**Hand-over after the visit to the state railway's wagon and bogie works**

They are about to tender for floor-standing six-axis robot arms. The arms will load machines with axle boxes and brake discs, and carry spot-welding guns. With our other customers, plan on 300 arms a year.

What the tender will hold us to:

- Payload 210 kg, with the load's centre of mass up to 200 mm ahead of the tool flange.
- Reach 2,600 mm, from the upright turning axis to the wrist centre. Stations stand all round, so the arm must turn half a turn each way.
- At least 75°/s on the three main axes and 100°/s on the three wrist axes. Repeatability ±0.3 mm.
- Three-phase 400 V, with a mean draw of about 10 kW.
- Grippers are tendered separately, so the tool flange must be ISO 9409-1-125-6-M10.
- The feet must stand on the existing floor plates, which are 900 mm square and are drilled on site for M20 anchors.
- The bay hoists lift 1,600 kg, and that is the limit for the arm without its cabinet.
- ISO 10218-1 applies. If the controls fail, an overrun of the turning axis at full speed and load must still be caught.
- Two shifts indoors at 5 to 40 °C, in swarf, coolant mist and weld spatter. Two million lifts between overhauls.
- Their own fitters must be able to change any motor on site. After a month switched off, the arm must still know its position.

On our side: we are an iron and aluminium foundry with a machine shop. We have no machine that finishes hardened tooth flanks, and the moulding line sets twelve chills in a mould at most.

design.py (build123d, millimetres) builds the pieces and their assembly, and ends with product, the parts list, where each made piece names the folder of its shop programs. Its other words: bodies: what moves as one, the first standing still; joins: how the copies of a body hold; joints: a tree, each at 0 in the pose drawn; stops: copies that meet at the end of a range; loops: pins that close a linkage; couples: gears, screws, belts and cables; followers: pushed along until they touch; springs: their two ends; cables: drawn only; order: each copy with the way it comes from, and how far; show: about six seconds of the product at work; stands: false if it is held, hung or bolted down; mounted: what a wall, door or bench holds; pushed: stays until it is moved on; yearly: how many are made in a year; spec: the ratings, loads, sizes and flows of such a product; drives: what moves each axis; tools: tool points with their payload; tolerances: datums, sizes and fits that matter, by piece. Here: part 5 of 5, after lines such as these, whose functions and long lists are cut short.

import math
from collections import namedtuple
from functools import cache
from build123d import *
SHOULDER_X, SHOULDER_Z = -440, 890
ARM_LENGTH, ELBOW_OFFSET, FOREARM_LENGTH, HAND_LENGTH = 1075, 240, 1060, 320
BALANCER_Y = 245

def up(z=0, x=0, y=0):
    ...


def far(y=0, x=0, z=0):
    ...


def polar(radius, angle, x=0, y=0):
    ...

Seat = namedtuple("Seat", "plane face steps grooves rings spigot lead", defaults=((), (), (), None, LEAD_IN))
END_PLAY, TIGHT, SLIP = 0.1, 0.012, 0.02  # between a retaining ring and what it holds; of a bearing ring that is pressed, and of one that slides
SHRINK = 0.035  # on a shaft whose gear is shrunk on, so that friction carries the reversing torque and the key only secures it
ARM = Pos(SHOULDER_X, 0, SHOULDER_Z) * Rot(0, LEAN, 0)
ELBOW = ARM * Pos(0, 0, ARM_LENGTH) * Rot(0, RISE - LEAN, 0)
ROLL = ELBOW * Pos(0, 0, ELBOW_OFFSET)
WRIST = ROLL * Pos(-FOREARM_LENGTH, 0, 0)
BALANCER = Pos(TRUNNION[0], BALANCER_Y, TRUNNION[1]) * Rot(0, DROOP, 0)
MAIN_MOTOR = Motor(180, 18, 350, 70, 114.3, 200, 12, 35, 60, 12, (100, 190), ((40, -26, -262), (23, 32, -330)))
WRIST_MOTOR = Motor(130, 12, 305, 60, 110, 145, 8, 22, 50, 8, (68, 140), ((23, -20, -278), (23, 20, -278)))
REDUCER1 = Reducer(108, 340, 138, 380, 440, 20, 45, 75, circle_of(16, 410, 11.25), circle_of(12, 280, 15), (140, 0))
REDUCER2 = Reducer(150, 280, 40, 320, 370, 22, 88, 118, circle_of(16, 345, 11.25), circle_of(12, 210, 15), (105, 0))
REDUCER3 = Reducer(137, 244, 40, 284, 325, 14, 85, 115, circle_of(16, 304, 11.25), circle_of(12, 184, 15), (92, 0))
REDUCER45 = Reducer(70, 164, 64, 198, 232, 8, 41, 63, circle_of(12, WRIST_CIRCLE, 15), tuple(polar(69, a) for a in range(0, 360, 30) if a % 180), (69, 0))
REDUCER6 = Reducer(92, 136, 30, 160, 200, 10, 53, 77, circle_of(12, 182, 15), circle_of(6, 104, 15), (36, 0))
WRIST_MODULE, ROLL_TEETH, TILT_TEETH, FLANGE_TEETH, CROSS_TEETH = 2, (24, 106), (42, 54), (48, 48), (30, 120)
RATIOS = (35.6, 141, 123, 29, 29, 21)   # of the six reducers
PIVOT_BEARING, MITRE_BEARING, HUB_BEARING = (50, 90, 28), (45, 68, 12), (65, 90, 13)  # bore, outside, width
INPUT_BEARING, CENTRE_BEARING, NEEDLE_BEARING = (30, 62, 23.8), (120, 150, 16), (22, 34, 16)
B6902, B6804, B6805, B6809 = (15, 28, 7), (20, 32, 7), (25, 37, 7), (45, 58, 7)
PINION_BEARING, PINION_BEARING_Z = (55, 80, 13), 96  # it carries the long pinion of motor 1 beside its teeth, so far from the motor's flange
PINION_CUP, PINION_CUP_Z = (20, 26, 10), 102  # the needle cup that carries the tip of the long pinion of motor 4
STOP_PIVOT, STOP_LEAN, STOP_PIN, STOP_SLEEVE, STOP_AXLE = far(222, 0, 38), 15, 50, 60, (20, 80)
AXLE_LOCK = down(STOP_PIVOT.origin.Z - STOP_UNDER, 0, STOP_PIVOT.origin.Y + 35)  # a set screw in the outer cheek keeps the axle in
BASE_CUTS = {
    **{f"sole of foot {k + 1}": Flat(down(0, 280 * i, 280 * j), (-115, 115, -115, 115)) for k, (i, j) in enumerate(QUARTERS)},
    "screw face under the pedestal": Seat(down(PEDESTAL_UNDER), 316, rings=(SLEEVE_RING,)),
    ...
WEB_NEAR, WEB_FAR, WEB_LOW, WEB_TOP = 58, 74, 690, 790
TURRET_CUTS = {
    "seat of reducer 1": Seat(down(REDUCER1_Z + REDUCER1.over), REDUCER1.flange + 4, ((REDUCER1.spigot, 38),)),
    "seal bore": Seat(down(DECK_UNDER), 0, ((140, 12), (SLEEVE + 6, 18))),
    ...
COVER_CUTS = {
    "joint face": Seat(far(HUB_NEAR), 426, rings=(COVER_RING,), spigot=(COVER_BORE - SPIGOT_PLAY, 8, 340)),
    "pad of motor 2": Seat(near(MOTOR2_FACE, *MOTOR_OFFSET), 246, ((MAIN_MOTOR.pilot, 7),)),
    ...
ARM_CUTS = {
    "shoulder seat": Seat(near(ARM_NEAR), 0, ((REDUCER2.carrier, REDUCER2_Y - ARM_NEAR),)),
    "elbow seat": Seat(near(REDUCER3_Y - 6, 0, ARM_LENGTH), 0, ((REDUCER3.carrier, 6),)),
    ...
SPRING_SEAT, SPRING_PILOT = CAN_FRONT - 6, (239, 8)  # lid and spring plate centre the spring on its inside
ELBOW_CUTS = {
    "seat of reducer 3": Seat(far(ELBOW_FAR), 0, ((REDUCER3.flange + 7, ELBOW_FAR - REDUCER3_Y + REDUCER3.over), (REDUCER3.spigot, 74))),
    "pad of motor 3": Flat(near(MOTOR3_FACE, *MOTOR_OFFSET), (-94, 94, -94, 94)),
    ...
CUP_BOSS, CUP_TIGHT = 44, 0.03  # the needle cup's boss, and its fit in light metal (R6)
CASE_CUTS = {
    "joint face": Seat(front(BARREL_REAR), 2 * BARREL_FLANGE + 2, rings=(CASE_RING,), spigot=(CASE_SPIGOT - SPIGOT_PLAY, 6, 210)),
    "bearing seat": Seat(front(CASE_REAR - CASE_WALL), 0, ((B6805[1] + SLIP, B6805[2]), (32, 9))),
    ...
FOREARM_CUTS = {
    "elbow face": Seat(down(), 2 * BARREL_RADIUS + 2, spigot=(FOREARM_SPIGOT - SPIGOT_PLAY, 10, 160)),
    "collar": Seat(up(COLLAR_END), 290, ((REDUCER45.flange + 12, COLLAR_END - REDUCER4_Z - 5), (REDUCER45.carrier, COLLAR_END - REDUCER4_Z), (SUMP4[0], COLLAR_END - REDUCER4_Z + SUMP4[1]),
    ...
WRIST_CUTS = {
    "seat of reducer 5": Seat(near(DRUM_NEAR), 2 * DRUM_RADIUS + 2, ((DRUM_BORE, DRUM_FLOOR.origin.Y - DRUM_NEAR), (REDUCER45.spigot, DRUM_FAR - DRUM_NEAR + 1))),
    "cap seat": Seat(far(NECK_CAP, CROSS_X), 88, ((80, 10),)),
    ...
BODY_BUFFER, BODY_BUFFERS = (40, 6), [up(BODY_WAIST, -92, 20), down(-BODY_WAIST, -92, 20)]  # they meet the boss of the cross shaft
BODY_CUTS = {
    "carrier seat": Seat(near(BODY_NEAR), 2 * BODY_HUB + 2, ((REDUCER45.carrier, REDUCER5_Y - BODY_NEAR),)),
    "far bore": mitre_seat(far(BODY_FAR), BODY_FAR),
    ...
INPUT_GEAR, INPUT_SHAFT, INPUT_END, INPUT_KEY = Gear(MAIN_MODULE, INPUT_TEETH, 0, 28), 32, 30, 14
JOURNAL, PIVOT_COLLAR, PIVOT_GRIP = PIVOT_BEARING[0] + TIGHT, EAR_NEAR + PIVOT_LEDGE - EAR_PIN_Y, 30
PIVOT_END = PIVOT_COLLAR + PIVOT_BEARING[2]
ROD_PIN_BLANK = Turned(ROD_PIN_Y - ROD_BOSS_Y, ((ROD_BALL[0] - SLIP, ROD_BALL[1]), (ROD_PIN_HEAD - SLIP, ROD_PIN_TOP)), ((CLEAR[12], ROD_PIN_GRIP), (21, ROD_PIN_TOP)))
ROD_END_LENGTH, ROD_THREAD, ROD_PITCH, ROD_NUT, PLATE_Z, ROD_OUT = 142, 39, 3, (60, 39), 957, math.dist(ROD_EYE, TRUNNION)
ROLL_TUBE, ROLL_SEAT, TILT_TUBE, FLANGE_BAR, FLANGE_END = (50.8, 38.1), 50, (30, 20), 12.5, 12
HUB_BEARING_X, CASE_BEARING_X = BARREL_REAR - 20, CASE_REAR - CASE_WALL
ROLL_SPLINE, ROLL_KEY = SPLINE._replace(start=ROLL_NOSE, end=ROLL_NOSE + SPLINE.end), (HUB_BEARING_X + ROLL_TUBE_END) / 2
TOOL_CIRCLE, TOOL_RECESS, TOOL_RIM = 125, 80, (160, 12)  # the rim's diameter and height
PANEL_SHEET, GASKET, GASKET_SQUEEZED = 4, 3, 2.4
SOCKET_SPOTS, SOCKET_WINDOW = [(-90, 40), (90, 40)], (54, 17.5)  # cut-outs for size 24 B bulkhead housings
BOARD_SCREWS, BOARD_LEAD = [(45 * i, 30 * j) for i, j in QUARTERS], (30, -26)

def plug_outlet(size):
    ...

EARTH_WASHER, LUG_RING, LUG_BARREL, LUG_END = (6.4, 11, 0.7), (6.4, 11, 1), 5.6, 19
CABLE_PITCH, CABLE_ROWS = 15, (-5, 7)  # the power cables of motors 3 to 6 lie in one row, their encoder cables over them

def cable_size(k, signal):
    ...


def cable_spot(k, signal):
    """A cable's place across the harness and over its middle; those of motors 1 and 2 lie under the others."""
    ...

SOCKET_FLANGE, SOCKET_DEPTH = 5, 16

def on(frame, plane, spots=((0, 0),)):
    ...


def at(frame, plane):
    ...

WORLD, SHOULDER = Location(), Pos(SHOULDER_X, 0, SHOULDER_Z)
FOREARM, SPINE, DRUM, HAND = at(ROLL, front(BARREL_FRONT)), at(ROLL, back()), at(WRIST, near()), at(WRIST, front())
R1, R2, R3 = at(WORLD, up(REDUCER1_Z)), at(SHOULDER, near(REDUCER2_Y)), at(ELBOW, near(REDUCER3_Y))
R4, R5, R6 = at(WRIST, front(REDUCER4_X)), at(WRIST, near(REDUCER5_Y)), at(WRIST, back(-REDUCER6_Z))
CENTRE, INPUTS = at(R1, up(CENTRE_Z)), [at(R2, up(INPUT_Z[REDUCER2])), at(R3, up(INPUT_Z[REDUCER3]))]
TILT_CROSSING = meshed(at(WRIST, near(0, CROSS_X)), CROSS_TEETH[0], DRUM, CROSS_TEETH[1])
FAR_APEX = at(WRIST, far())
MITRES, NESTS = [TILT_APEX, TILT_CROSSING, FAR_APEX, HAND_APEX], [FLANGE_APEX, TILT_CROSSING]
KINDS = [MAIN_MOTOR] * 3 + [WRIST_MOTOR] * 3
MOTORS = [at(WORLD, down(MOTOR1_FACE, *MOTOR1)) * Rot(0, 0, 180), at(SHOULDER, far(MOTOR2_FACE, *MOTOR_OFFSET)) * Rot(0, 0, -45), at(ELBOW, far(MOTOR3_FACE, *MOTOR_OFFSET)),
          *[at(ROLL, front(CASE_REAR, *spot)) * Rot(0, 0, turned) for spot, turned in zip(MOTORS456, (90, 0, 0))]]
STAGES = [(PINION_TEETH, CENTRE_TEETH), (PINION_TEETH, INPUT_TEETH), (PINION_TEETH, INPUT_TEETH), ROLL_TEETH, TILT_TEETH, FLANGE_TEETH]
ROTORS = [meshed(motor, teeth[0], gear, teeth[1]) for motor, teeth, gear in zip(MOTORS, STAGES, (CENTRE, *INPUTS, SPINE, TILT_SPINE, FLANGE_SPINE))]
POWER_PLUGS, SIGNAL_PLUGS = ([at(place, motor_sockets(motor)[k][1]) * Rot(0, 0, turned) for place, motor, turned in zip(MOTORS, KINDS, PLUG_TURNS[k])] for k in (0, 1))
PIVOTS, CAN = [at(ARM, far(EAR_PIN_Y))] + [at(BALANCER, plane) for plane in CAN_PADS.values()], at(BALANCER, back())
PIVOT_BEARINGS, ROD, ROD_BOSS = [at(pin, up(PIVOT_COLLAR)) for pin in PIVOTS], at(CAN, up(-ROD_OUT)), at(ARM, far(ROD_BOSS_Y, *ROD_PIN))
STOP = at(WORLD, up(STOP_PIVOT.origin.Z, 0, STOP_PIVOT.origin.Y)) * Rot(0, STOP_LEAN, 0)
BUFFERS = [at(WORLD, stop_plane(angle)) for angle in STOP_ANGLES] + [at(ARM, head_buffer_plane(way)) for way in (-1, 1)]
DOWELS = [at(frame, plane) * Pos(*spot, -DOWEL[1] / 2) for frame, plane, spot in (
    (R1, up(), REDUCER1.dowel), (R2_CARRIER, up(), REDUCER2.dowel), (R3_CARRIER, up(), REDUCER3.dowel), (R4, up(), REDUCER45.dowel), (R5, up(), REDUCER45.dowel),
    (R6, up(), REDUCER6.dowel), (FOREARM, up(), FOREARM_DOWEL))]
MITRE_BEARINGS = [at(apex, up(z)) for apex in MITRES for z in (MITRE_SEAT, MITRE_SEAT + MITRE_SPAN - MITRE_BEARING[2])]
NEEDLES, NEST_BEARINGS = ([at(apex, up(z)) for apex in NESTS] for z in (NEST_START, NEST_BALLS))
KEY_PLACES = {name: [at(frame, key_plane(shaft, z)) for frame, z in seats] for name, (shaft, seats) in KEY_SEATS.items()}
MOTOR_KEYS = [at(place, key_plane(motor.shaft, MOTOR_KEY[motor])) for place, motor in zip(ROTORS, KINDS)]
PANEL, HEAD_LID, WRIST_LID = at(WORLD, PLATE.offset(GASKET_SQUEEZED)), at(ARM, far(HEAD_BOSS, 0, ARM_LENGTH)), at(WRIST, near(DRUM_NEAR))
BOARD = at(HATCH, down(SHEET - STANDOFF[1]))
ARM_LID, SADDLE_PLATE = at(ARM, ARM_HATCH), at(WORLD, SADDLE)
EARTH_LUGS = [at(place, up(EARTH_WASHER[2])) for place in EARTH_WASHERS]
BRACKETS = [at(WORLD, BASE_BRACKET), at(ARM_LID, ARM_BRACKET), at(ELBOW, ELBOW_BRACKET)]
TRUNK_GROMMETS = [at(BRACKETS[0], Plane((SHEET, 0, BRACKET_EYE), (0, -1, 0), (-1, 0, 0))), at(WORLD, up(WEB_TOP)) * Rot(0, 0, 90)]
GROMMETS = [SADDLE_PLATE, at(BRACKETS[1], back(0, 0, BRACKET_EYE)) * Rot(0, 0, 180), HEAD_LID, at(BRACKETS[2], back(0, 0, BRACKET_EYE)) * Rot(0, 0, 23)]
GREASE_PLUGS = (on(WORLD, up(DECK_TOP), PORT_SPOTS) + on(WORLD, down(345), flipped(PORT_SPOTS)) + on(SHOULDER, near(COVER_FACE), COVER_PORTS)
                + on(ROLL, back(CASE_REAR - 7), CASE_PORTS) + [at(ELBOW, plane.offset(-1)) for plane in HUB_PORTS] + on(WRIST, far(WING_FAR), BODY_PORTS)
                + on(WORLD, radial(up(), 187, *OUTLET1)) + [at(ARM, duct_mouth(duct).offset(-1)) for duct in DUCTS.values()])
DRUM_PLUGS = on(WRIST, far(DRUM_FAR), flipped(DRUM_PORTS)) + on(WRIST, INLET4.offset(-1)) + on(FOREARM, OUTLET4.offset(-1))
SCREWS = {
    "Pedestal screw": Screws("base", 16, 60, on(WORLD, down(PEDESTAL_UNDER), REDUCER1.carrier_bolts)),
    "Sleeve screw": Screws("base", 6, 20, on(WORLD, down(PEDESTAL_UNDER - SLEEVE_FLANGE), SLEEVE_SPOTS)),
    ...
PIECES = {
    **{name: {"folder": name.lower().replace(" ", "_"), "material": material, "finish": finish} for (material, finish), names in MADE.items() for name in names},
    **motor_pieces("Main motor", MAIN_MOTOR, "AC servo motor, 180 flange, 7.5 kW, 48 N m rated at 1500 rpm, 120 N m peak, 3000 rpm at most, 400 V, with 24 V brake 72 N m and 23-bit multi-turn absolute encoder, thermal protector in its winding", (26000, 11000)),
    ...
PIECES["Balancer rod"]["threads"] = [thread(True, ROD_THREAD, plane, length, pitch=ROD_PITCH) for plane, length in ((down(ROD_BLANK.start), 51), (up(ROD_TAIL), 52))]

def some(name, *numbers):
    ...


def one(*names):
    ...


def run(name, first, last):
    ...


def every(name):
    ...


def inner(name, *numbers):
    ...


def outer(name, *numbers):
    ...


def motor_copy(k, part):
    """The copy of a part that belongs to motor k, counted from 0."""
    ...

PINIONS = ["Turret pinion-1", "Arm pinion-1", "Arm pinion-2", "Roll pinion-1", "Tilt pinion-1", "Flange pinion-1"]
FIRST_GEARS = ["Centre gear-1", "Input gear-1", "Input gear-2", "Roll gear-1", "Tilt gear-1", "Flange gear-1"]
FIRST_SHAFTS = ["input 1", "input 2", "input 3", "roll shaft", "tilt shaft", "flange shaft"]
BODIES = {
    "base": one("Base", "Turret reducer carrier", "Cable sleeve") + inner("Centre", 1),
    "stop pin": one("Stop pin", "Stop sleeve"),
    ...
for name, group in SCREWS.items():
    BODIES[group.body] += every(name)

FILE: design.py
BEARING_SEATS = {  # each bearing's shaft and housing; None where the ring slides in
    "Pivot": [(pin, None) for pin in run("Pivot pin", 1, 3)], "Centre": [(None, "Centre gear-1")], "Input": [(shaft, None) for shaft in one("Shoulder reducer input", "Elbow reducer input")],
    "Roll": [("Roll gear-1", None)], "Tilt": [("Tilt gear-1", None)], "Cross": [("Flange cross pinion-1", "Tilt cross pinion-1")],
    "Pinion": [("Turret pinion-1", None)], "Guide": [(None, guide) for guide in some("Shaft guide", 1, 1, 2, 2)],
    "Shaft": [("Flange gear-1", None), ("Flange gear-1", None), ("Through shaft-1", "Tilt wheel-1"), (None, "Wrist cover-1")],
    "Mitre": [(f"{gear} mitre gear-{n}", housing) for gear, housing in (("Hollow", "Wrist housing-1"), ("Hand", "Tilting body-1")) for n in (1, 1, 2, 2)],
    **{name: [(f"Small mitre gear-{n}", f"Hollow mitre gear-{n}") for n in (1, 2)] for name in ("Needle", "Nest")},
}
JOINS = [[f"{name} bearing {part} ring-{k + 1}", seat, "press"] for name, seats in BEARING_SEATS.items() for k, pair in enumerate(seats) for part, seat in zip(("inner", "outer"), pair) if seat]
JOINS += [[piece, seat, "press"] for pieces, seats in (
    (some("Rod bush", 1, 2), ["Balancer lid-1"] * 2), (run("Standoff", 1, 4), ["Battery hatch-1"] * 4),
    (some("Carrier cap", 1, 2), one("Shoulder reducer carrier", "Elbow reducer carrier")),
    (one("Sleeve seal", "Hub seal", "Forearm seal", "Tube seal", "Neck cap", "Hand cap"), one("Turret", "Elbow housing", "Forearm", "Roll shaft", "Wrist housing", "Tilting body")),
    (some("Input gear", 1, 2) + one("Roll gear", "Pinion needle bearing"), one("Shoulder reducer input", "Elbow reducer input", "Roll shaft", "Gear case")),
    (run("Dowel", 1, 7), one("Turret reducer carrier", "Shoulder reducer carrier", "Elbow reducer carrier") + some("Wrist reducer carrier", 1, 2) + one("Flange reducer carrier", "Elbow housing")),
    (one("Stop sleeve", "Sleeve liner", "Edge guard"), one("Stop pin", "Cable sleeve", "Lower arm")),
    (some("Trunk grommet", 1, 2) + run("Grommet", 1, 4), one("Harness bracket", "Harness guard", "Saddle plate") + ["Harness bracket-2", "Head cover-1", "Harness bracket-3"]),
) for piece, seat in zip(pieces, seats)]
# An oil-proof retaining compound takes the play out of these seats
JOINS += [[piece, seat, "glue"] for piece, seat in (*[(copy, "Flange shaft-1") for copy in inner("Guide", 1, 2, 3, 4)], ("Tilt shaft-1", "Hollow mitre gear-1"),
                                                    ("Flange shaft-1", "Small mitre gear-1"), ("Tilt cross pinion-1", "Hollow mitre gear-2"))]


def axis_of(place, way=1):
    return tuple(Plane(place).z_dir * way)


def hinge(name, carrier, body, place, way=1, **more):
    return {"name": name, "type": "hinge", "on": carrier, "moves": body, "at": tuple(place.position), "axis": axis_of(place, way), **more}

AXES = ["axis 1", "axis 2", "axis 3", "axis 4", "axis 5", "axis 6"]
# The ranges are the controller's, from the pose as drawn; it also bars the few poses in which the wrist motors would meet motor 1 or the balancer, and at full load those stretched back overhead.
# Axes 1, 2, 3 and 5 have polyurethane buffers two degrees beyond them. Axes 4 and 6 carry no cable, and have no stop.
RANGES = [(-180, 180), (-111, 25), (-55, 155), (-360, 360), (-125, 125), (-360, 360)]
SPEEDS = [95, 85, 95, 120, 120, 190]
TORQUES = [(3136, 7840), (5390, 13475), (4900, 12250), (1500, 2900), (1500, 2900), (600, 1200)]  # the reducers' limits; the motors give more, so the drives are set to these peaks
JOINTS = [
    hinge(AXES[0], "base", "turret", R1, range=RANGES[0]),
    hinge(AXES[1], "turret", "lower arm", R2, -1, range=RANGES[1]),
    hinge(AXES[2], "lower arm", "elbow", R3, -1, range=RANGES[2]),
    hinge(AXES[3], "elbow", "wrist", R4, -1, range=RANGES[3]),
    hinge(AXES[4], "wrist", "hand", R5, -1, range=RANGES[4]),
    hinge(AXES[5], "hand", "flange", R6, -1, range=RANGES[5]),
    hinge("balancer swing", "turret", "balancer", at(BALANCER, far()), range=(-4.7, 25.5)),
    {"name": "balancer stroke", "type": "slide", "on": "balancer", "moves": "balancer rod", "at": tuple(ROD.position), "axis": axis_of(ROD, -1), "range": (-30.2, 136.1)},
    hinge("stop pin", "base", "stop pin", STOP_PIVOT.location, range=(-2 * STOP_LEAN, 0)),
    hinge("input 1", "turret", "input 1", CENTRE), hinge("input 2", "turret", "input 2", INPUTS[0]), hinge("input 3", "elbow", "input 3", INPUTS[1]),
    hinge("roll shaft", "elbow", "roll shaft", at(SPINE, up(HUB_BEARING_X))),
    hinge("input 5", "wrist", "input 5", R5), hinge("tilt crossing", "wrist", "tilt crossing", MITRE_BEARINGS[2]), hinge("tilt shaft", "wrist", "tilt shaft", MITRE_BEARINGS[0]),
    hinge("input 6", "hand", "input 6", MITRE_BEARINGS[6]), hinge("through shaft", "hand", "through shaft", MITRE_BEARINGS[4]),
    hinge("flange crossing", "wrist", "flange crossing", NEST_BEARINGS[1]), hinge("flange shaft", "wrist", "flange shaft", NEST_BEARINGS[0]),
    *[hinge(f"rotor {k + 1}", "turret" if k < 2 else "elbow", f"rotor {k + 1}", ROTORS[k]) for k in range(6)],
]


def couple(follows, drive, ratio, *between, **more):
    return {"follows": follows, "drive": drive, "ratio": ratio, "between": between, **more}


CROSS_RATIO = CROSS_TEETH[1] / CROSS_TEETH[0]
# The wrist is a differential: rotor 5 also turns with axis 4, and rotor 6 with axes 4 and 5. Each couple names its main input only
COUPLES = [
    couple("input 1", AXES[0], RATIOS[0], "Turret reducer input-1", "Turret reducer carrier-1", unit=True),
    couple("input 2", AXES[1], -RATIOS[1], "Shoulder reducer input-1", "Shoulder reducer carrier-1", unit=True),
    couple("input 3", AXES[2], RATIOS[2], "Elbow reducer input-1", "Elbow reducer carrier-1", unit=True),
    couple("roll shaft", AXES[3], RATIOS[3] + 1, "Wrist reducer input-1", "Wrist reducer case-1", unit=True),
    couple("input 5", AXES[4], RATIOS[4], "Wrist reducer input-2", "Wrist reducer carrier-2", unit=True),
    couple("input 6", AXES[5], -RATIOS[5], "Flange reducer input-1", "Flange reducer carrier-1", unit=True),
    couple("tilt crossing", "input 5", -CROSS_RATIO, "Tilt cross pinion-1", "Tilt wheel-1"),
    couple("tilt shaft", "tilt crossing", -1, "Hollow mitre gear-1", "Hollow mitre gear-2"),
    couple("through shaft", "input 6", -1, "Hand mitre gear-1", "Hand mitre gear-2"),
    couple("flange crossing", "through shaft", CROSS_RATIO, "Flange cross pinion-1", "Flange wheel-1"),
    couple("flange shaft", "flange crossing", -1, "Small mitre gear-1", "Small mitre gear-2"),
    *[couple(f"rotor {k + 1}", FIRST_SHAFTS[k], teeth[1] / teeth[0], PINIONS[k], FIRST_GEARS[k]) for k, teeth in enumerate(STAGES)],
]


def put(copies, place=None, way=1, travel=0):
    copies = [copies] if isinstance(copies, str) else copies
    return {"put": copies, "from": axis_of(place, way), "travel": travel} if place else {"put": copies}


def tighten(name):
    return put(every(name), SCREWS[name].places[0], 1, SCREWS[name].length + 5)


def tighten_round(name, centre, lean=0, washer=None):
    """Screws round a waist, which come in from the side, each with its washer on, before they go into their holes."""
    steps = []
    for n, (copy, place) in enumerate(zip(every(name), SCREWS[name].places), 1):
        way, outward, length = Plane(place).z_dir, place.position - centre.position, SCREWS[name].length + 2
        if washer:
            steps.append(group(f"{name} {n}", put(copy), put(f"{washer}-{n}", place, -1, length)))
        steps.append({"put": [f"@{name} {n}" if washer else copy], "path": [tuple(way * length), tuple(((outward - way * outward.dot(way)).normalized() - Vector(0, lean, 0)).normalized() * 260)]})
    return steps


def bearing(name, n):
    return inner(name, n) + outer(name, n)


def unit(name, n=1):
    return [f"{name} reducer {part}-{n}" for part in ("case", "carrier", "input")]


def group(name, *steps):
    return {"group": name, "steps": list(steps)}


def motor_steps(k):
    """A motor gets its pinion on the bench, and is then screwed on."""
    return [group(f"motor {k + 1}", put([motor_copy(k, "motor stator"), motor_copy(k, "motor rotor")]), put(motor_copy(k, "motor key"), MOTOR_KEYS[k], 1, 10),
                  put(PINIONS[k] if k else "@turret pinion", ROTORS[k], 1, 60), put(motor_copy(k, "pinion screw"), ROTORS[k], 1, 125)),
            put(f"@motor {k + 1}", MOTORS[k], -1, 165), tighten(f"Motor {k + 1} screw")]


def mitre_steps(k, gear, shim):
    """A large mitre with its front shim, its two bearings, their spacer and the circlip."""
    apex = MITRES[k]
    return [put(gear), put(f"Mitre shim-{shim}", apex, 1, 80), put(bearing("Mitre", 2 * k + 1), apex, 1, 60), put(f"Bearing spacer-{k + 1}", apex, 1, 50),
            put(bearing("Mitre", 2 * k + 2), apex, 1, 25), put(f"Mitre circlip-{k + 1}", apex, 1, 10)]


def nest_steps(k):
    """A small mitre with its bearings, pressed into the large one."""
    apex = MITRES[k]
    return [group(f"nest {k + 1}", put(f"Small mitre gear-{k + 1}"), put(bearing("Needle", k + 1), apex, 1, 55), put(f"Nest spacer-{k + 1}", apex, 1, 40), put(bearing("Nest", k + 1), apex, 1, 15)),
            put(f"@nest {k + 1}", apex, -1, 55)]


def lay_key(name, n):
    return put(f"{name}-{n}", KEY_PLACES[name][n - 1], 1, 8)


def input_steps(k):
    """The input shaft stands on an anvil in the carrier's bore while it gets its hot gear and its bearing."""
    return [lay_key("Input key", k + 1), put(f"Input gear-{k + 1}", INPUTS[k], 1, 60), put(bearing("Input", k + 1), INPUTS[k], 1, 30), put(f"Carrier cap-{k + 1}", INPUTS[k], -1, 15)]


def pivot_steps(k):
    """A pivot pin gets its bearing on the bench, and goes in through the ear from outside."""
    pin, n = PIVOTS[k], k + 1
    return [group(f"pivot {n}", put(f"Pivot pin-{n}"), put(bearing("Pivot", n), pin, 1, 40), put(f"Pivot circlip-{n}", pin, 1, 10)), put(f"@pivot {n}", pin, 1, 90), put(f"Pivot bore circlip-{n}", pin, 1, 30)]


def each(name, places, *numbers, way=1, travel=15):
    """Copies that each come along their own axis."""
    return [put(f"{name}-{n}", places[n - 1], way, travel) for n in numbers]


def earth_steps(n):
    return [put(f"{name}-{n}", EARTH_LUGS[n - 1], 1, 20) for name in ("Earth lock washer", "Earth lug", "Earth nut")[:3 if n < 3 else 2]]


def with_grommet(sheet, grommet, place):
    return group(f"{sheet} with grommet", put(sheet), put(grommet, place, 1, 12))


# The flanges of reducers and motors, and the hatches, are laid in liquid gasket. The harness is drawn in before the slit grommets are closed round it
ORDER = [
    put("Base-1"), with_grommet("Harness bracket-1", "Trunk grommet-1", TRUNK_GROMMETS[0]), put("@Harness bracket-1 with grommet", BRACKETS[0], 1, 200), tighten("Base bracket screw"),
    group("stop pin", put("Stop pin-1"), put("Stop sleeve-1", STOP, 1, 205)), put("@stop pin", STOP, 1, 230), put("Stop axle-1", STOP_PIVOT.location, 1, 180),
    put("Axle screw-1", AXLE_LOCK.location, 1, 20), *each("Grease plug", GREASE_PLUGS, 15),
    group("turret reducer", put(unit("Turret")), *each("Dowel", DOWELS, 1, way=-1), put("Centre gear-1", CENTRE, 1, 15), tighten("Centre gear screw"), put(bearing("Centre", 1), CENTRE, 1, 25)),
    group("turret", put("Turret-1"), put("Sleeve seal-1", R1, -1, 240), put("@turret reducer", R1, -1, 210), tighten("Reducer 1 screw"),
          put(run("Grease plug", 4, 6), R1, -1, 20), put(run("Grease plug", 1, 3), R1, 1, 20), *each("Stop buffer", BUFFERS, 1, 2)),
    put("@turret", R1, 1, 120), tighten("Pedestal screw"), put("Sleeve O-ring-1", R1, -1, 10), put("Cable sleeve-1", R1, -1, 225), tighten("Sleeve screw"), put("Sleeve liner-1", R1, 1, 235),
    with_grommet("Harness guard-1", "Trunk grommet-2", TRUNK_GROMMETS[1]), put("@Harness guard-1 with grommet", R1, 1, 340), tighten("Guard screw"),
    with_grommet("Saddle plate-1", "Grommet-1", GROMMETS[0]), put("@Saddle plate-1 with grommet", R1, 1, 20), *earth_steps(3), tighten("Saddle screw"),
    # A press holds the spring down by 317 mm, with 27 kN, from the spring plate's step until the can is screwed on; a jack screw then holds the rod until its pin is in
    group("balancer", put("Balancer lid-1"), put("Rod bush-1", ROD, -1, 45), put("Rod bush-2", ROD, 1, 45), put("Balancer rod-1", ROD, -1, 660), put("Rod end-1", ROD, -1, 65),
          put("Balancer spring-1", ROD, 1, 590), put("Spring plate-1", ROD, 1, 90), put("Rod nut-1", ROD, 1, 55), put("Balancer can-1", ROD, 1, 590), tighten("Lid screw")),
    # The arm and its balancer are lowered in together. In service the rod pin is drawn near the dead centre, where the ear leaves it free.
    group("lower arm", put("Lower arm-1"), {"put": ["Edge guard-1"], "path": [(0, 16, 0), tuple(Plane(ARM).z_dir * -320)]}, *each("Stop buffer", BUFFERS, 3, 4), *each("Grease plug", GREASE_PLUGS, 16, 17),
          put("@balancer", ARM, -1, 400), put("Rod pin-1", ROD_BOSS, 1, 140), tighten("Rod pin screw")),
    put("@lower arm", ARM, 1, 520), *pivot_steps(0), tighten("Ear pin screw"), *pivot_steps(1), *pivot_steps(2),
    *each("Trunnion screw", SCREWS["Trunnion screw"].places, 1, 2, travel=80), put("Jack plug-1", ROD, 1, 20),
    group("turret pinion", put("Turret pinion-1"), put(bearing("Pinion", 1), MOTORS[0], -1, 105)), *motor_steps(0),
    group("shoulder reducer", put(unit("Shoulder")), *each("Dowel", DOWELS, 2, way=-1), *input_steps(0)),
    put("@shoulder reducer", R2, 1, 175), tighten("Reducer 2 screw"), tighten("Shoulder screw"),
    group("shoulder cover", put("Shoulder cover-1"), put("Shoulder O-ring-1", R2, -1, 15), put(some("Grease plug", 7, 8), R2, 1, 20)),
    put("@shoulder cover", R2, 1, 110), tighten("Shoulder cover screw"), *motor_steps(1),
    group("elbow reducer", put(unit("Elbow")), *each("Dowel", DOWELS, 3, way=-1), *input_steps(1)),
    group("forearm", put("Forearm-1"), *each("Drum plug", DRUM_PLUGS, 7)),
    group("elbow", put("Elbow housing-1"), put("@elbow reducer", R3, -1, 150), tighten("Reducer 3 screw"), put("Hub seal-1", SPINE, 1, 35),
          put(run("Port plug", 1, 4), R3, 1, 15), put(run("Port plug", 5, 8), R3, -1, 15), *each("Grease plug", GREASE_PLUGS, 11, 12), *each("Dowel", DOWELS, 7),
          put("@forearm", FOREARM, 1, 20), *tighten_round("Forearm screw", FOREARM, washer="Forearm washer")),
    put("@elbow", R3, 1, 90), tighten("Elbow screw"),
    group("roll gear", put("Roll gear-1"), put(bearing("Roll", 1), SPINE, -1, 30)),
    group("roll shaft", put("Roll shaft-1"), put("Tube seal-1", SPINE, -1, 12), lay_key("Tube key", 1), put("@roll gear", SPINE, 1, 55)),
    group("roll reducer", put(unit("Wrist", 1)), *each("Dowel", DOWELS, 4, way=-1)),
    put("@roll shaft", SPINE, 1, 890), put("Forearm seal-1", R4, 1, 80), put("@roll reducer", R4, 1, 60), tighten("Reducer 4 screw"),
    # The wrist is built on the bench with its two long shafts, and is fed through the forearm from the front
    *[group(f"guide {n}", put(f"Shaft guide-{n}"), put(bearing("Guide", 2 * n - 1), SPINE, -1, 8), put(f"Guide O-ring-{2 * n - 1}", SPINE, -1, 12),
            put(bearing("Guide", 2 * n), SPINE, 1, 8), put(f"Guide O-ring-{2 * n}", SPINE, 1, 12)) for n in (1, 2)],
    group("flange shaft", put("Flange shaft-1"), put("@guide 1", SPINE, -1, 440), put("@guide 2", SPINE, 1, 430), lay_key("Flange key", 1), lay_key("Flange key", 2)),
    group("tilt shaft", put("Tilt shaft-1"), lay_key("Tilt key", 1)),
    group("tilt mitre", *mitre_steps(0, "Hollow mitre gear-1", 5), *nest_steps(0), put("@flange shaft", SPINE, 1, 100), put("@tilt shaft", SPINE, 1, 1140)),
    group("cross pinions", put("Tilt cross pinion-1"), lay_key("Tilt key", 3), put(bearing("Cross", 1), TILT_CROSSING, 1, 10), put("Flange cross pinion-1", TILT_CROSSING, 1, 130), lay_key("Flange key", 3)),
    group("cross shafts", *mitre_steps(1, "Hollow mitre gear-2", 8), *nest_steps(1), put("Mitre shim-2", TILT_CROSSING, 1, 30), put("@cross pinions", TILT_CROSSING, 1, 100),
          put("Mitre washer-1", TILT_CROSSING, -1, 10), tighten("Cross mitre screw")),
    group("far mitre", *mitre_steps(2, "Hand mitre gear-1", 6)), group("hand mitre", *mitre_steps(3, "Hand mitre gear-2", 7)),
    group("flange reducer", put(unit("Flange")), lay_key("Hand key", 3), *each("Dowel", DOWELS, 6, way=-1)),
    group("hand", put("Tilting body-1"), *each("Wrist buffer", on(WRIST, BODY_BUFFERS[0]) + on(WRIST, BODY_BUFFERS[1]), 1, 2),
          put("@far mitre", FAR_APEX, 1, 90), put("Mitre shim-3", FAR_APEX, 1, 25), put("Mitre bore circlip-2", FAR_APEX, 1, 25),
          put("@hand mitre", HAND, 1, 180), put("Mitre shim-4", HAND, 1, 115), put("Mitre bore circlip-3", HAND, 1, 115), put("@flange reducer", HAND, 1, 150),
          put("Output housing-1", HAND, 1, 80), tighten("Output screw"), put("Tool flange-1", HAND, 1, 20), tighten("Flange screw"), put(some("Grease plug", 13, 14), FAR_APEX, 1, 15)),
    group("tilt reducer", put(unit("Wrist", 2)), *each("Dowel", DOWELS, 5, way=-1)),
    group("through shaft", put("Through shaft-1"), lay_key("Hand key", 1)),
    group("wrist cover", put("Wrist cover-1"), put(bearing("Shaft", 4), DRUM, -1, 15), put("Wrist O-ring-1", DRUM, -1, 10)),
    group("wrist", put("Wrist housing-1"), put("@cross shafts", DRUM, -1, 220), put("Mitre bore circlip-4", DRUM, -1, 95), put("Neck cap-1", DRUM, -1, 15), put(run("Drum plug", 1, 5), DRUM, -1, 12),
          *each("Drum plug", DRUM_PLUGS, 6), put("@tilt mitre", SPINE, 1, 220), put("Mitre shim-1", SPINE, 1, 1130), put("Mitre bore circlip-1", SPINE, 1, 1130),
          put("@tilt reducer", DRUM, 1, 140), tighten("Reducer 5 screw"), put("@hand", DRUM, -1, 25), tighten("Tilt screw"),
          put("@through shaft", DRUM, 1, 265), put("Tilt wheel-1", DRUM, 1, 95),
          put(bearing("Shaft", 3), DRUM, 1, 45), lay_key("Hand key", 2), put("Flange wheel-1", DRUM, 1, 40), put("@wrist cover", DRUM, 1, 20), tighten("Wrist cover screw"),
          put("Hand cap-1", FAR_APEX, 1, 12)),  # last, so that an anvil reaches the through shaft while its bearings go on
    put("@wrist", FOREARM, 1, 1030), *tighten_round("Neck screw", FOREARM),
    group("tilt gear", put("Tilt gear-1"), put(bearing("Tilt", 1), SPINE, -1, 12)), lay_key("Tilt key", 2), put("@tilt gear", SPINE, 1, 75),
    group("flange gear", put("Flange gear-1"), put(bearing("Shaft", 1), SPINE, -1, 12), put(bearing("Shaft", 2), SPINE, 1, 12)), put("@flange gear", SPINE, 1, 50),
    group("gear case", put("Gear case-1"), put("Pinion needle bearing-1", SPINE, 1, 120), put("Gear case O-ring-1", SPINE, -1, 15), put(some("Grease plug", 9, 10), SPINE, 1, 20)),
    put("@gear case", SPINE, 1, 125), *tighten_round("Gear case screw", FOREARM, 0.8, "Gear case washer"), *motor_steps(2), *motor_steps(3), *motor_steps(4), *motor_steps(5),
    with_grommet("Harness bracket-2", "Grommet-2", GROMMETS[1]),
    group("arm hatch", put("Arm hatch-1"), put("@Harness bracket-2 with grommet", ARM_LID, -1, 20), tighten("Arm bracket screw"), put(some("Bracket nut", 1, 2), ARM_LID, -1, 15), *earth_steps(2)),
    put("@arm hatch", ARM_LID, 1, 110), put(run("Earth lock washer", 14, 17), ARM_LID, 1, 10), tighten("Arm hatch screw"),
    with_grommet("Head cover-1", "Grommet-3", GROMMETS[2]), put("@Head cover-1 with grommet", HEAD_LID, 1, 20), tighten("Head cover screw"),
    with_grommet("Harness bracket-3", "Grommet-4", GROMMETS[3]), put("@Harness bracket-3 with grommet", BRACKETS[2], 1, 20), tighten("Elbow bracket screw"),
    *[put([motor_copy(k, "power plug"), f"Encoder plug-{k + 1}"], POWER_PLUGS[k], 1, 30) for k in range(6)],
    group("connector plate", put("Connector plate-1"), put(some("Panel socket", 1, 2), PANEL, 1, 50), tighten("Socket screw"), tighten("Earth screw"), *earth_steps(1)),
    put("Plate gasket-1", PANEL, 1, 10), put("@connector plate", PANEL, 1, 50), put(run("Earth lock washer", 4, 13), PANEL, 1, 10), tighten("Plate screw"),
    group("battery hatch", put("Battery hatch-1"), put(run("Standoff", 1, 4), PANEL, 1, 15), put("Battery board-1", BOARD, 1, 10), tighten("Board screw")),
    put("Hatch gasket-1", PANEL, 1, 10), put("@battery hatch", PANEL, 1, 35), tighten("Hatch screw"),
]

# Electrics. The cabinet (three-phase 400 V, 12 kVA; main switch, fuses, six drives, 24 V supply, two-channel stop circuit, separate safety monitor) is not drawn.
# - Motor rail: each drive feeds its motor with 0 to 400 V through panel socket 1 and that motor's power cable:
#   axes 1 to 3 draw 26 A, 65 A at peak (4 x 4 mm2); axes 4 to 6 draw 8 A, 25 A at peak (4 x 1.5 mm2).
# - Brake rail: 24 V, 1.5 A on axes 1 to 3 and 0.9 A on axes 4 to 6, from each drive's brake output, on a screened pair in the same cable.
# - Encoder rail: 5 V, 0.2 A each, with data and winding temperature, from each drive through panel socket 2 and the encoder cable.
# - Backup rail: 3.6 V, 0.3 mA in all, from the battery board through its lead to socket 2, and on a pair of each encoder cable.
# - Earth: the green and yellow core of each power cable, and a 6 mm2 wire from socket 1 to the lug on the earth screw;
#   toothed washers under the plate's screws carry it on to the base. The motors earth the turret and the elbow, and a 6 mm2 strap over axis 2 the lower arm.
# - All are torsion-rated robot cables (180 degrees a metre). Between the grommets in base and guard they twist over 1.07 m, 170 degrees a metre at the stop; over axes 2 and 3 they bend in free loops.
#   Spatter-proof jackets, which are not drawn, cover the loops above axis 1 and at the elbow.
# - The safety monitor, stop buttons, gate switch and enabling switch take the drives' torque off and drop the brake rail. The arm has no fan.
def station(body, frame, point, heading, side=None):
    """A point on a cable's way, with its heading and, for the flat harness, the direction of its width."""
    plane = Plane(frame)
    turned = lambda v: (plane.from_local_coords(v) - plane.origin).normalized()
    return body, plane.from_local_coords(point), turned(heading), side and turned(side)


def strand(stations, across=0, over=0):
    """One cable of the harness, so far across its width and over its middle."""
    points, last, width = [], None, Vector(0, 1, 0)
    for body, point, heading, side in stations:
        width = side or (width if last is None else width - (last + heading) * (width.dot(heading) / (1 + last.dot(heading))))
        points.append([body, tuple(point + width * across + heading.cross(width) * over), tuple(heading)])
        last = heading
    return points


def end(*where):
    return strand([station(*where)])


X, Y, Z, NO_X, NO_Y, NO_Z = (1, 0, 0), (0, 1, 0), (0, 0, 1), (-1, 0, 0), (0, -1, 0), (0, 0, -1)


def gripped(body, grommet):
    """The harness runs straight through a grommet."""
    return [station(body, grommet, (0, 0, z), Z, X) for z in (-12, 15)]


BASE_WAY = [*gripped("base", TRUNK_GROMMETS[0]), station("base", WORLD, (205, 0, 75), NO_X), station("base", WORLD, (100, 0, 75), NO_X), station("base", WORLD, (-8, 0, 185), Z),
            station("turret", WORLD, (-8, 0, 470), Z), *gripped("turret", TRUNK_GROMMETS[1])]
ARCH = [station("turret", WORLD, (-54, 0, WEB_TOP + 69), NO_X), station("turret", WORLD, (-108, 0, WEB_TOP + 15), NO_Z)]
SHOULDER_LOOP = [station("turret", WORLD, (SHOULDER_X - 35, BALANCER_Y + 8, 730), Z), station("turret", WORLD, (SHOULDER_X - 15, BALANCER_Y + 12, 825), (0.2, 0, 1)),
                 station("lower arm", ARM, (0, 200, -4), NO_Y, X), station("lower arm", ARM, (0, 139, 57), Z, X)]
ARM_WAY = [
    *ARCH, station("turret", WORLD, (-116, 0, 565), NO_Z), station("turret", WORLD, (-176, 0, 505), NO_X), station("turret", WORLD, (-345, 0, 505), NO_X),
    station("turret", WORLD, (SHOULDER_X, 95, 495), Y), station("turret", WORLD, (SHOULDER_X, 187, 490), Y), *gripped("turret", GROMMETS[0]), *SHOULDER_LOOP, *gripped("lower arm", GROMMETS[1]),
    station("lower arm", ARM, (-90, 280, 470), (0, 0.05, 1), X),
    station("lower arm", ARM, (-20, 339, ARM_LENGTH - 230), Z, X), station("lower arm", ARM, (0, 339, ARM_LENGTH - 63), Z, X), station("lower arm", GROMMETS[2], (0, 0, 0), Z, X),
    station("elbow", ELBOW, (35, 500, 100), (0.35, 0, 1)), station("elbow", ELBOW, (20, 385, 285), (-0.4, -0.8, 0.45)), station("elbow", ELBOW, (-35, 215, 355), (0, -1, 0.35)),
    station("elbow", GROMMETS[3], (0, 0, -25), Z, X), station("elbow", GROMMETS[3], (0, 0, 40), Z, X),
]
WRIST_WAY = [station("elbow", ROLL, (300, 112, 132), X), station("elbow", ROLL, (470, 55, 60), X), station("elbow", ROLL, (570, 45, 50), X)]
WRIST_LOOP_X = 690  # the wrist motors' cables turn close behind the encoder caps, so that they pass the lower arm's stop lug
BRANCHES = [
    [station("turret", WORLD, (65 - x, -8, WEB_TOP + 43 + z), (z, 0, x)) for x, z in (polar(45, angle) for angle in (0, 45, 90))],
    [station("turret", WORLD, (-45, 0, WEB_TOP + 100), (-0.9, -0.4, 0.1)), station("turret", WORLD, (-160, -65, WEB_TOP + 50), (-0.6, -0.35, -0.7)),
     station("turret", WORLD, (-255, -190, 722), NO_Y)],
    [station("elbow", ELBOW, (245, 158, 285), (0.1, 0.1, -1)), station("elbow", ELBOW, (215, 150, 20), (0, -0.4, -1)), station("elbow", ELBOW, (150, -10, -185), (-0.5, -0.8, -0.3))],
    [station("elbow", ROLL, (WRIST_LOOP_X, -60, 95), (0, -1, 0.25))], [station("elbow", ROLL, (WRIST_LOOP_X, -25, -45), (0, -0.6, -0.8))], [station("elbow", ROLL, (WRIST_LOOP_X, 45, -70), NO_Z)],
]
BRANCH_GAPS, SOCKET_ORDER = [None, (7, 6, 9), (9, 0, 9)], [2, 0, 3, 4, 1, 5]  # from a power cable to the encoder cable, if that follows it; the motors along a socket


def motor_cable(k, signal):
    spot, size = cable_spot(k, signal), KINDS[k].sockets[signal][0]
    socket = at(PANEL, up(PANEL_SHEET - SOCKET_DEPTH, *SOCKET_SPOTS[signal]))
    through = end("base", socket, (SOCKET_ORDER.index(k) * (CABLE_PITCH + 2) - 42.5, 0, 0), NO_Z) + strand(BASE_WAY + ARM_WAY * (k > 1) + WRIST_WAY * (k > 2), *spot)
    gap = BRANCH_GAPS[min(k, 2)] if signal else (0, 0, 0)
    through += [[body, tuple(Vector(point) + gap), heading] for body, point, heading in strand(BRANCHES[k]) if gap]
    through += end("turret" if k < 2 else "elbow", at((POWER_PLUGS, SIGNAL_PLUGS)[signal][k], plug_outlet(size)), (0, 0, 0), NO_Z)
    return {"d": cable_size(k, signal), "finish": "black rubber", "through": through}


def lug_end(body, k, way):
    return end(body, EARTH_LUGS[k], (LUG_END, 0, LUG_BARREL / 2 + 0.2), way)


CABLES = [motor_cable(k, signal) for k in range(6) for signal in (0, 1)] + [
    {"d": 3, "finish": "black plastic", "through": end("base", BOARD, (*BOARD_LEAD, 9), Z) + end("base", PANEL, (140, -40, -95), (0.5, 0.87, 0))  # slack for the hatch
     + end("base", PANEL, (SOCKET_SPOTS[1][0], 28, PANEL_SHEET - SOCKET_DEPTH), Z)},
    {"d": 5, "finish": "green plastic", "through": lug_end("base", 0, X) + end("base", PANEL, (SOCKET_SPOTS[0][0], -20, -45), Y)
     + end("base", PANEL, (SOCKET_SPOTS[0][0], 27, PANEL_SHEET - SOCKET_DEPTH), Z)},
    {"d": 5, "finish": "green plastic", "through": lug_end("turret", 2, X) + end("turret", WORLD, (SHOULDER_X - 66, 200, 615), (0, 0.5, 1)) + strand(SHOULDER_LOOP, -35, 0)
     + end("lower arm", ARM, (-70, 285, 225), (0.2, 0.6, 0.8)) + lug_end("lower arm", 1, NO_X)},
]


def pilots(features):
    """The bores of a casting that centre a reducer or a motor are held to H8, those in which a bearing slides to H7, and the mitres' to M6, in line with their axis."""
    sizes = {size: {"size": "H8"} for r in (REDUCER1, REDUCER2, REDUCER3, REDUCER45, REDUCER6) for size in (r.spigot, r.carrier, MAIN_MOTOR.pilot, WRIST_MOTOR.pilot)}
    sizes |= {bearing[1] + SLIP: {"size": [-0.015, 0.02]} for bearing in (PIVOT_BEARING, INPUT_BEARING, HUB_BEARING, PINION_BEARING, B6805)}
    sizes |= {MITRE_BEARING[1] - TIGHT: {"size": [-0.012, 0.007]}, PINION_CUP[1] - CUP_TIGHT: {"size": [-0.007, 0.006]}}
    steps = [(seat.plane, step[0], before[1]) for seat in features.values() if isinstance(seat, Seat) for before, step in zip(((0, 0), *seat.steps), seat.steps)]
    return {"features": [{"at": tuple(plane.offset(-level - 3).origin), "d": diameter, **sizes[diameter]} for plane, diameter, level in steps if diameter in sizes]}


TOLERANCES = {
    "Base": pilots(BASE_CUTS), "Turret": pilots(TURRET_CUTS), "Shoulder cover": pilots(COVER_CUTS), "Lower arm": pilots(ARM_CUTS), "Elbow housing": pilots(ELBOW_CUTS),
    "Gear case": pilots(CASE_CUTS), "Forearm": pilots(FOREARM_CUTS), "Wrist housing": pilots(WRIST_CUTS), "Tilting body": pilots(BODY_CUTS),
    "Pivot pin": {"features": [{"at": (JOURNAL / 2, 0, PIVOT_END - 14), "size": [-0.01, 0.006]}]},
    "Input gear": {"features": [{"at": (0, 0, INPUT_KEY), "d": INPUT_SHAFT, "size": "H6"}]},
    "Roll gear": {"features": [{"at": (0, 0, ROLL_KEY), "d": ROLL_SEAT, "size": "H6"}]},
    "Roll shaft": {"features": [{"at": (-(ROLL_SEAT + SHRINK) / 2, 0, ROLL_KEY), "size": [0, 0.015]}]},
    "Rod pin": {"features": [{"at": (ROD_PIN_BLANK.outer[0][0] / 2, 0, 14), "size": [-0.005, 0.011]}]},
    "Tool flange": {"features": [{"at": (TOOL_RIM[0] / 2, 0, HAND_LENGTH - 6), "size": [-0.063, 0]}]},
}

product = {
    "name": "Six-axis industrial robot arm, 210 kg payload",
    "yearly": 300,
    "pieces": PIECES,
    "bodies": BODIES,
    "joins": JOINS,
    "joints": JOINTS,
    "loops": [{"between": ["balancer rod", "lower arm"], "at": tuple(ROD.position), "axis": (0, 1, 0)}],
    "couples": COUPLES,
    "followers": [{"joint": "stop pin", "between": ["Stop pin-1", "Turret-1"], "pushed": True}],
    "stops": [{"joint": "stop pin", "at": angle, "between": ["Stop sleeve-1", "Base-1"]} for angle in (-2 * STOP_LEAN, 0)],
    "springs": [{"copy": "Balancer spring-1", "from": ["balancer", tuple(at(CAN, up(SPRING_SEAT)).position)], "to": ["balancer rod", tuple(at(ROD, up(PLATE_Z)).position)]}],
    "drives": [{"joint": AXES[k], "by": [motor_copy(k, "motor stator"), motor_copy(k, "motor rotor")], "rated": TORQUES[k][0], "peak": TORQUES[k][1], "speed": SPEEDS[k], "brake": True,
                **({"with": AXES[k - 1]} if k > 3 else {})} for k in range(6)],  # motor 6 turns with axis 4 as well
    "tools": [{"on": "Tool flange-1", "at": tuple(at(HAND, up(HAND_LENGTH)).position), "payload_kg": 210}],
    "cables": CABLES,
    "order": ORDER,
    "tolerances": TOLERANCES,
    "show": [
        {"move": {"axis 1": -40, "axis 2": -70, "axis 3": 35, "axis 5": -75}, "seconds": 1.6},
        {"move": {"axis 2": -35, "axis 3": 25, "axis 5": -100}, "seconds": 0.9},
        {"move": {"axis 1": 110, "axis 4": 90, "axis 5": -45, "axis 6": 180}, "seconds": 1.8},
        {"move": {"axis 2": -65, "axis 3": 30, "axis 4": 0, "axis 5": -75}, "seconds": 1},
        {"move": {axis: 0 for axis in AXES}, "seconds": 1.6},
    ],
    "stands": False,
    "mounted": ["Base-1"],
    "spec": {"grams": 1430000, "volts": 400, "watts": 10000, "mates": [["Tool flange-1", "PCD 125"]]},
}
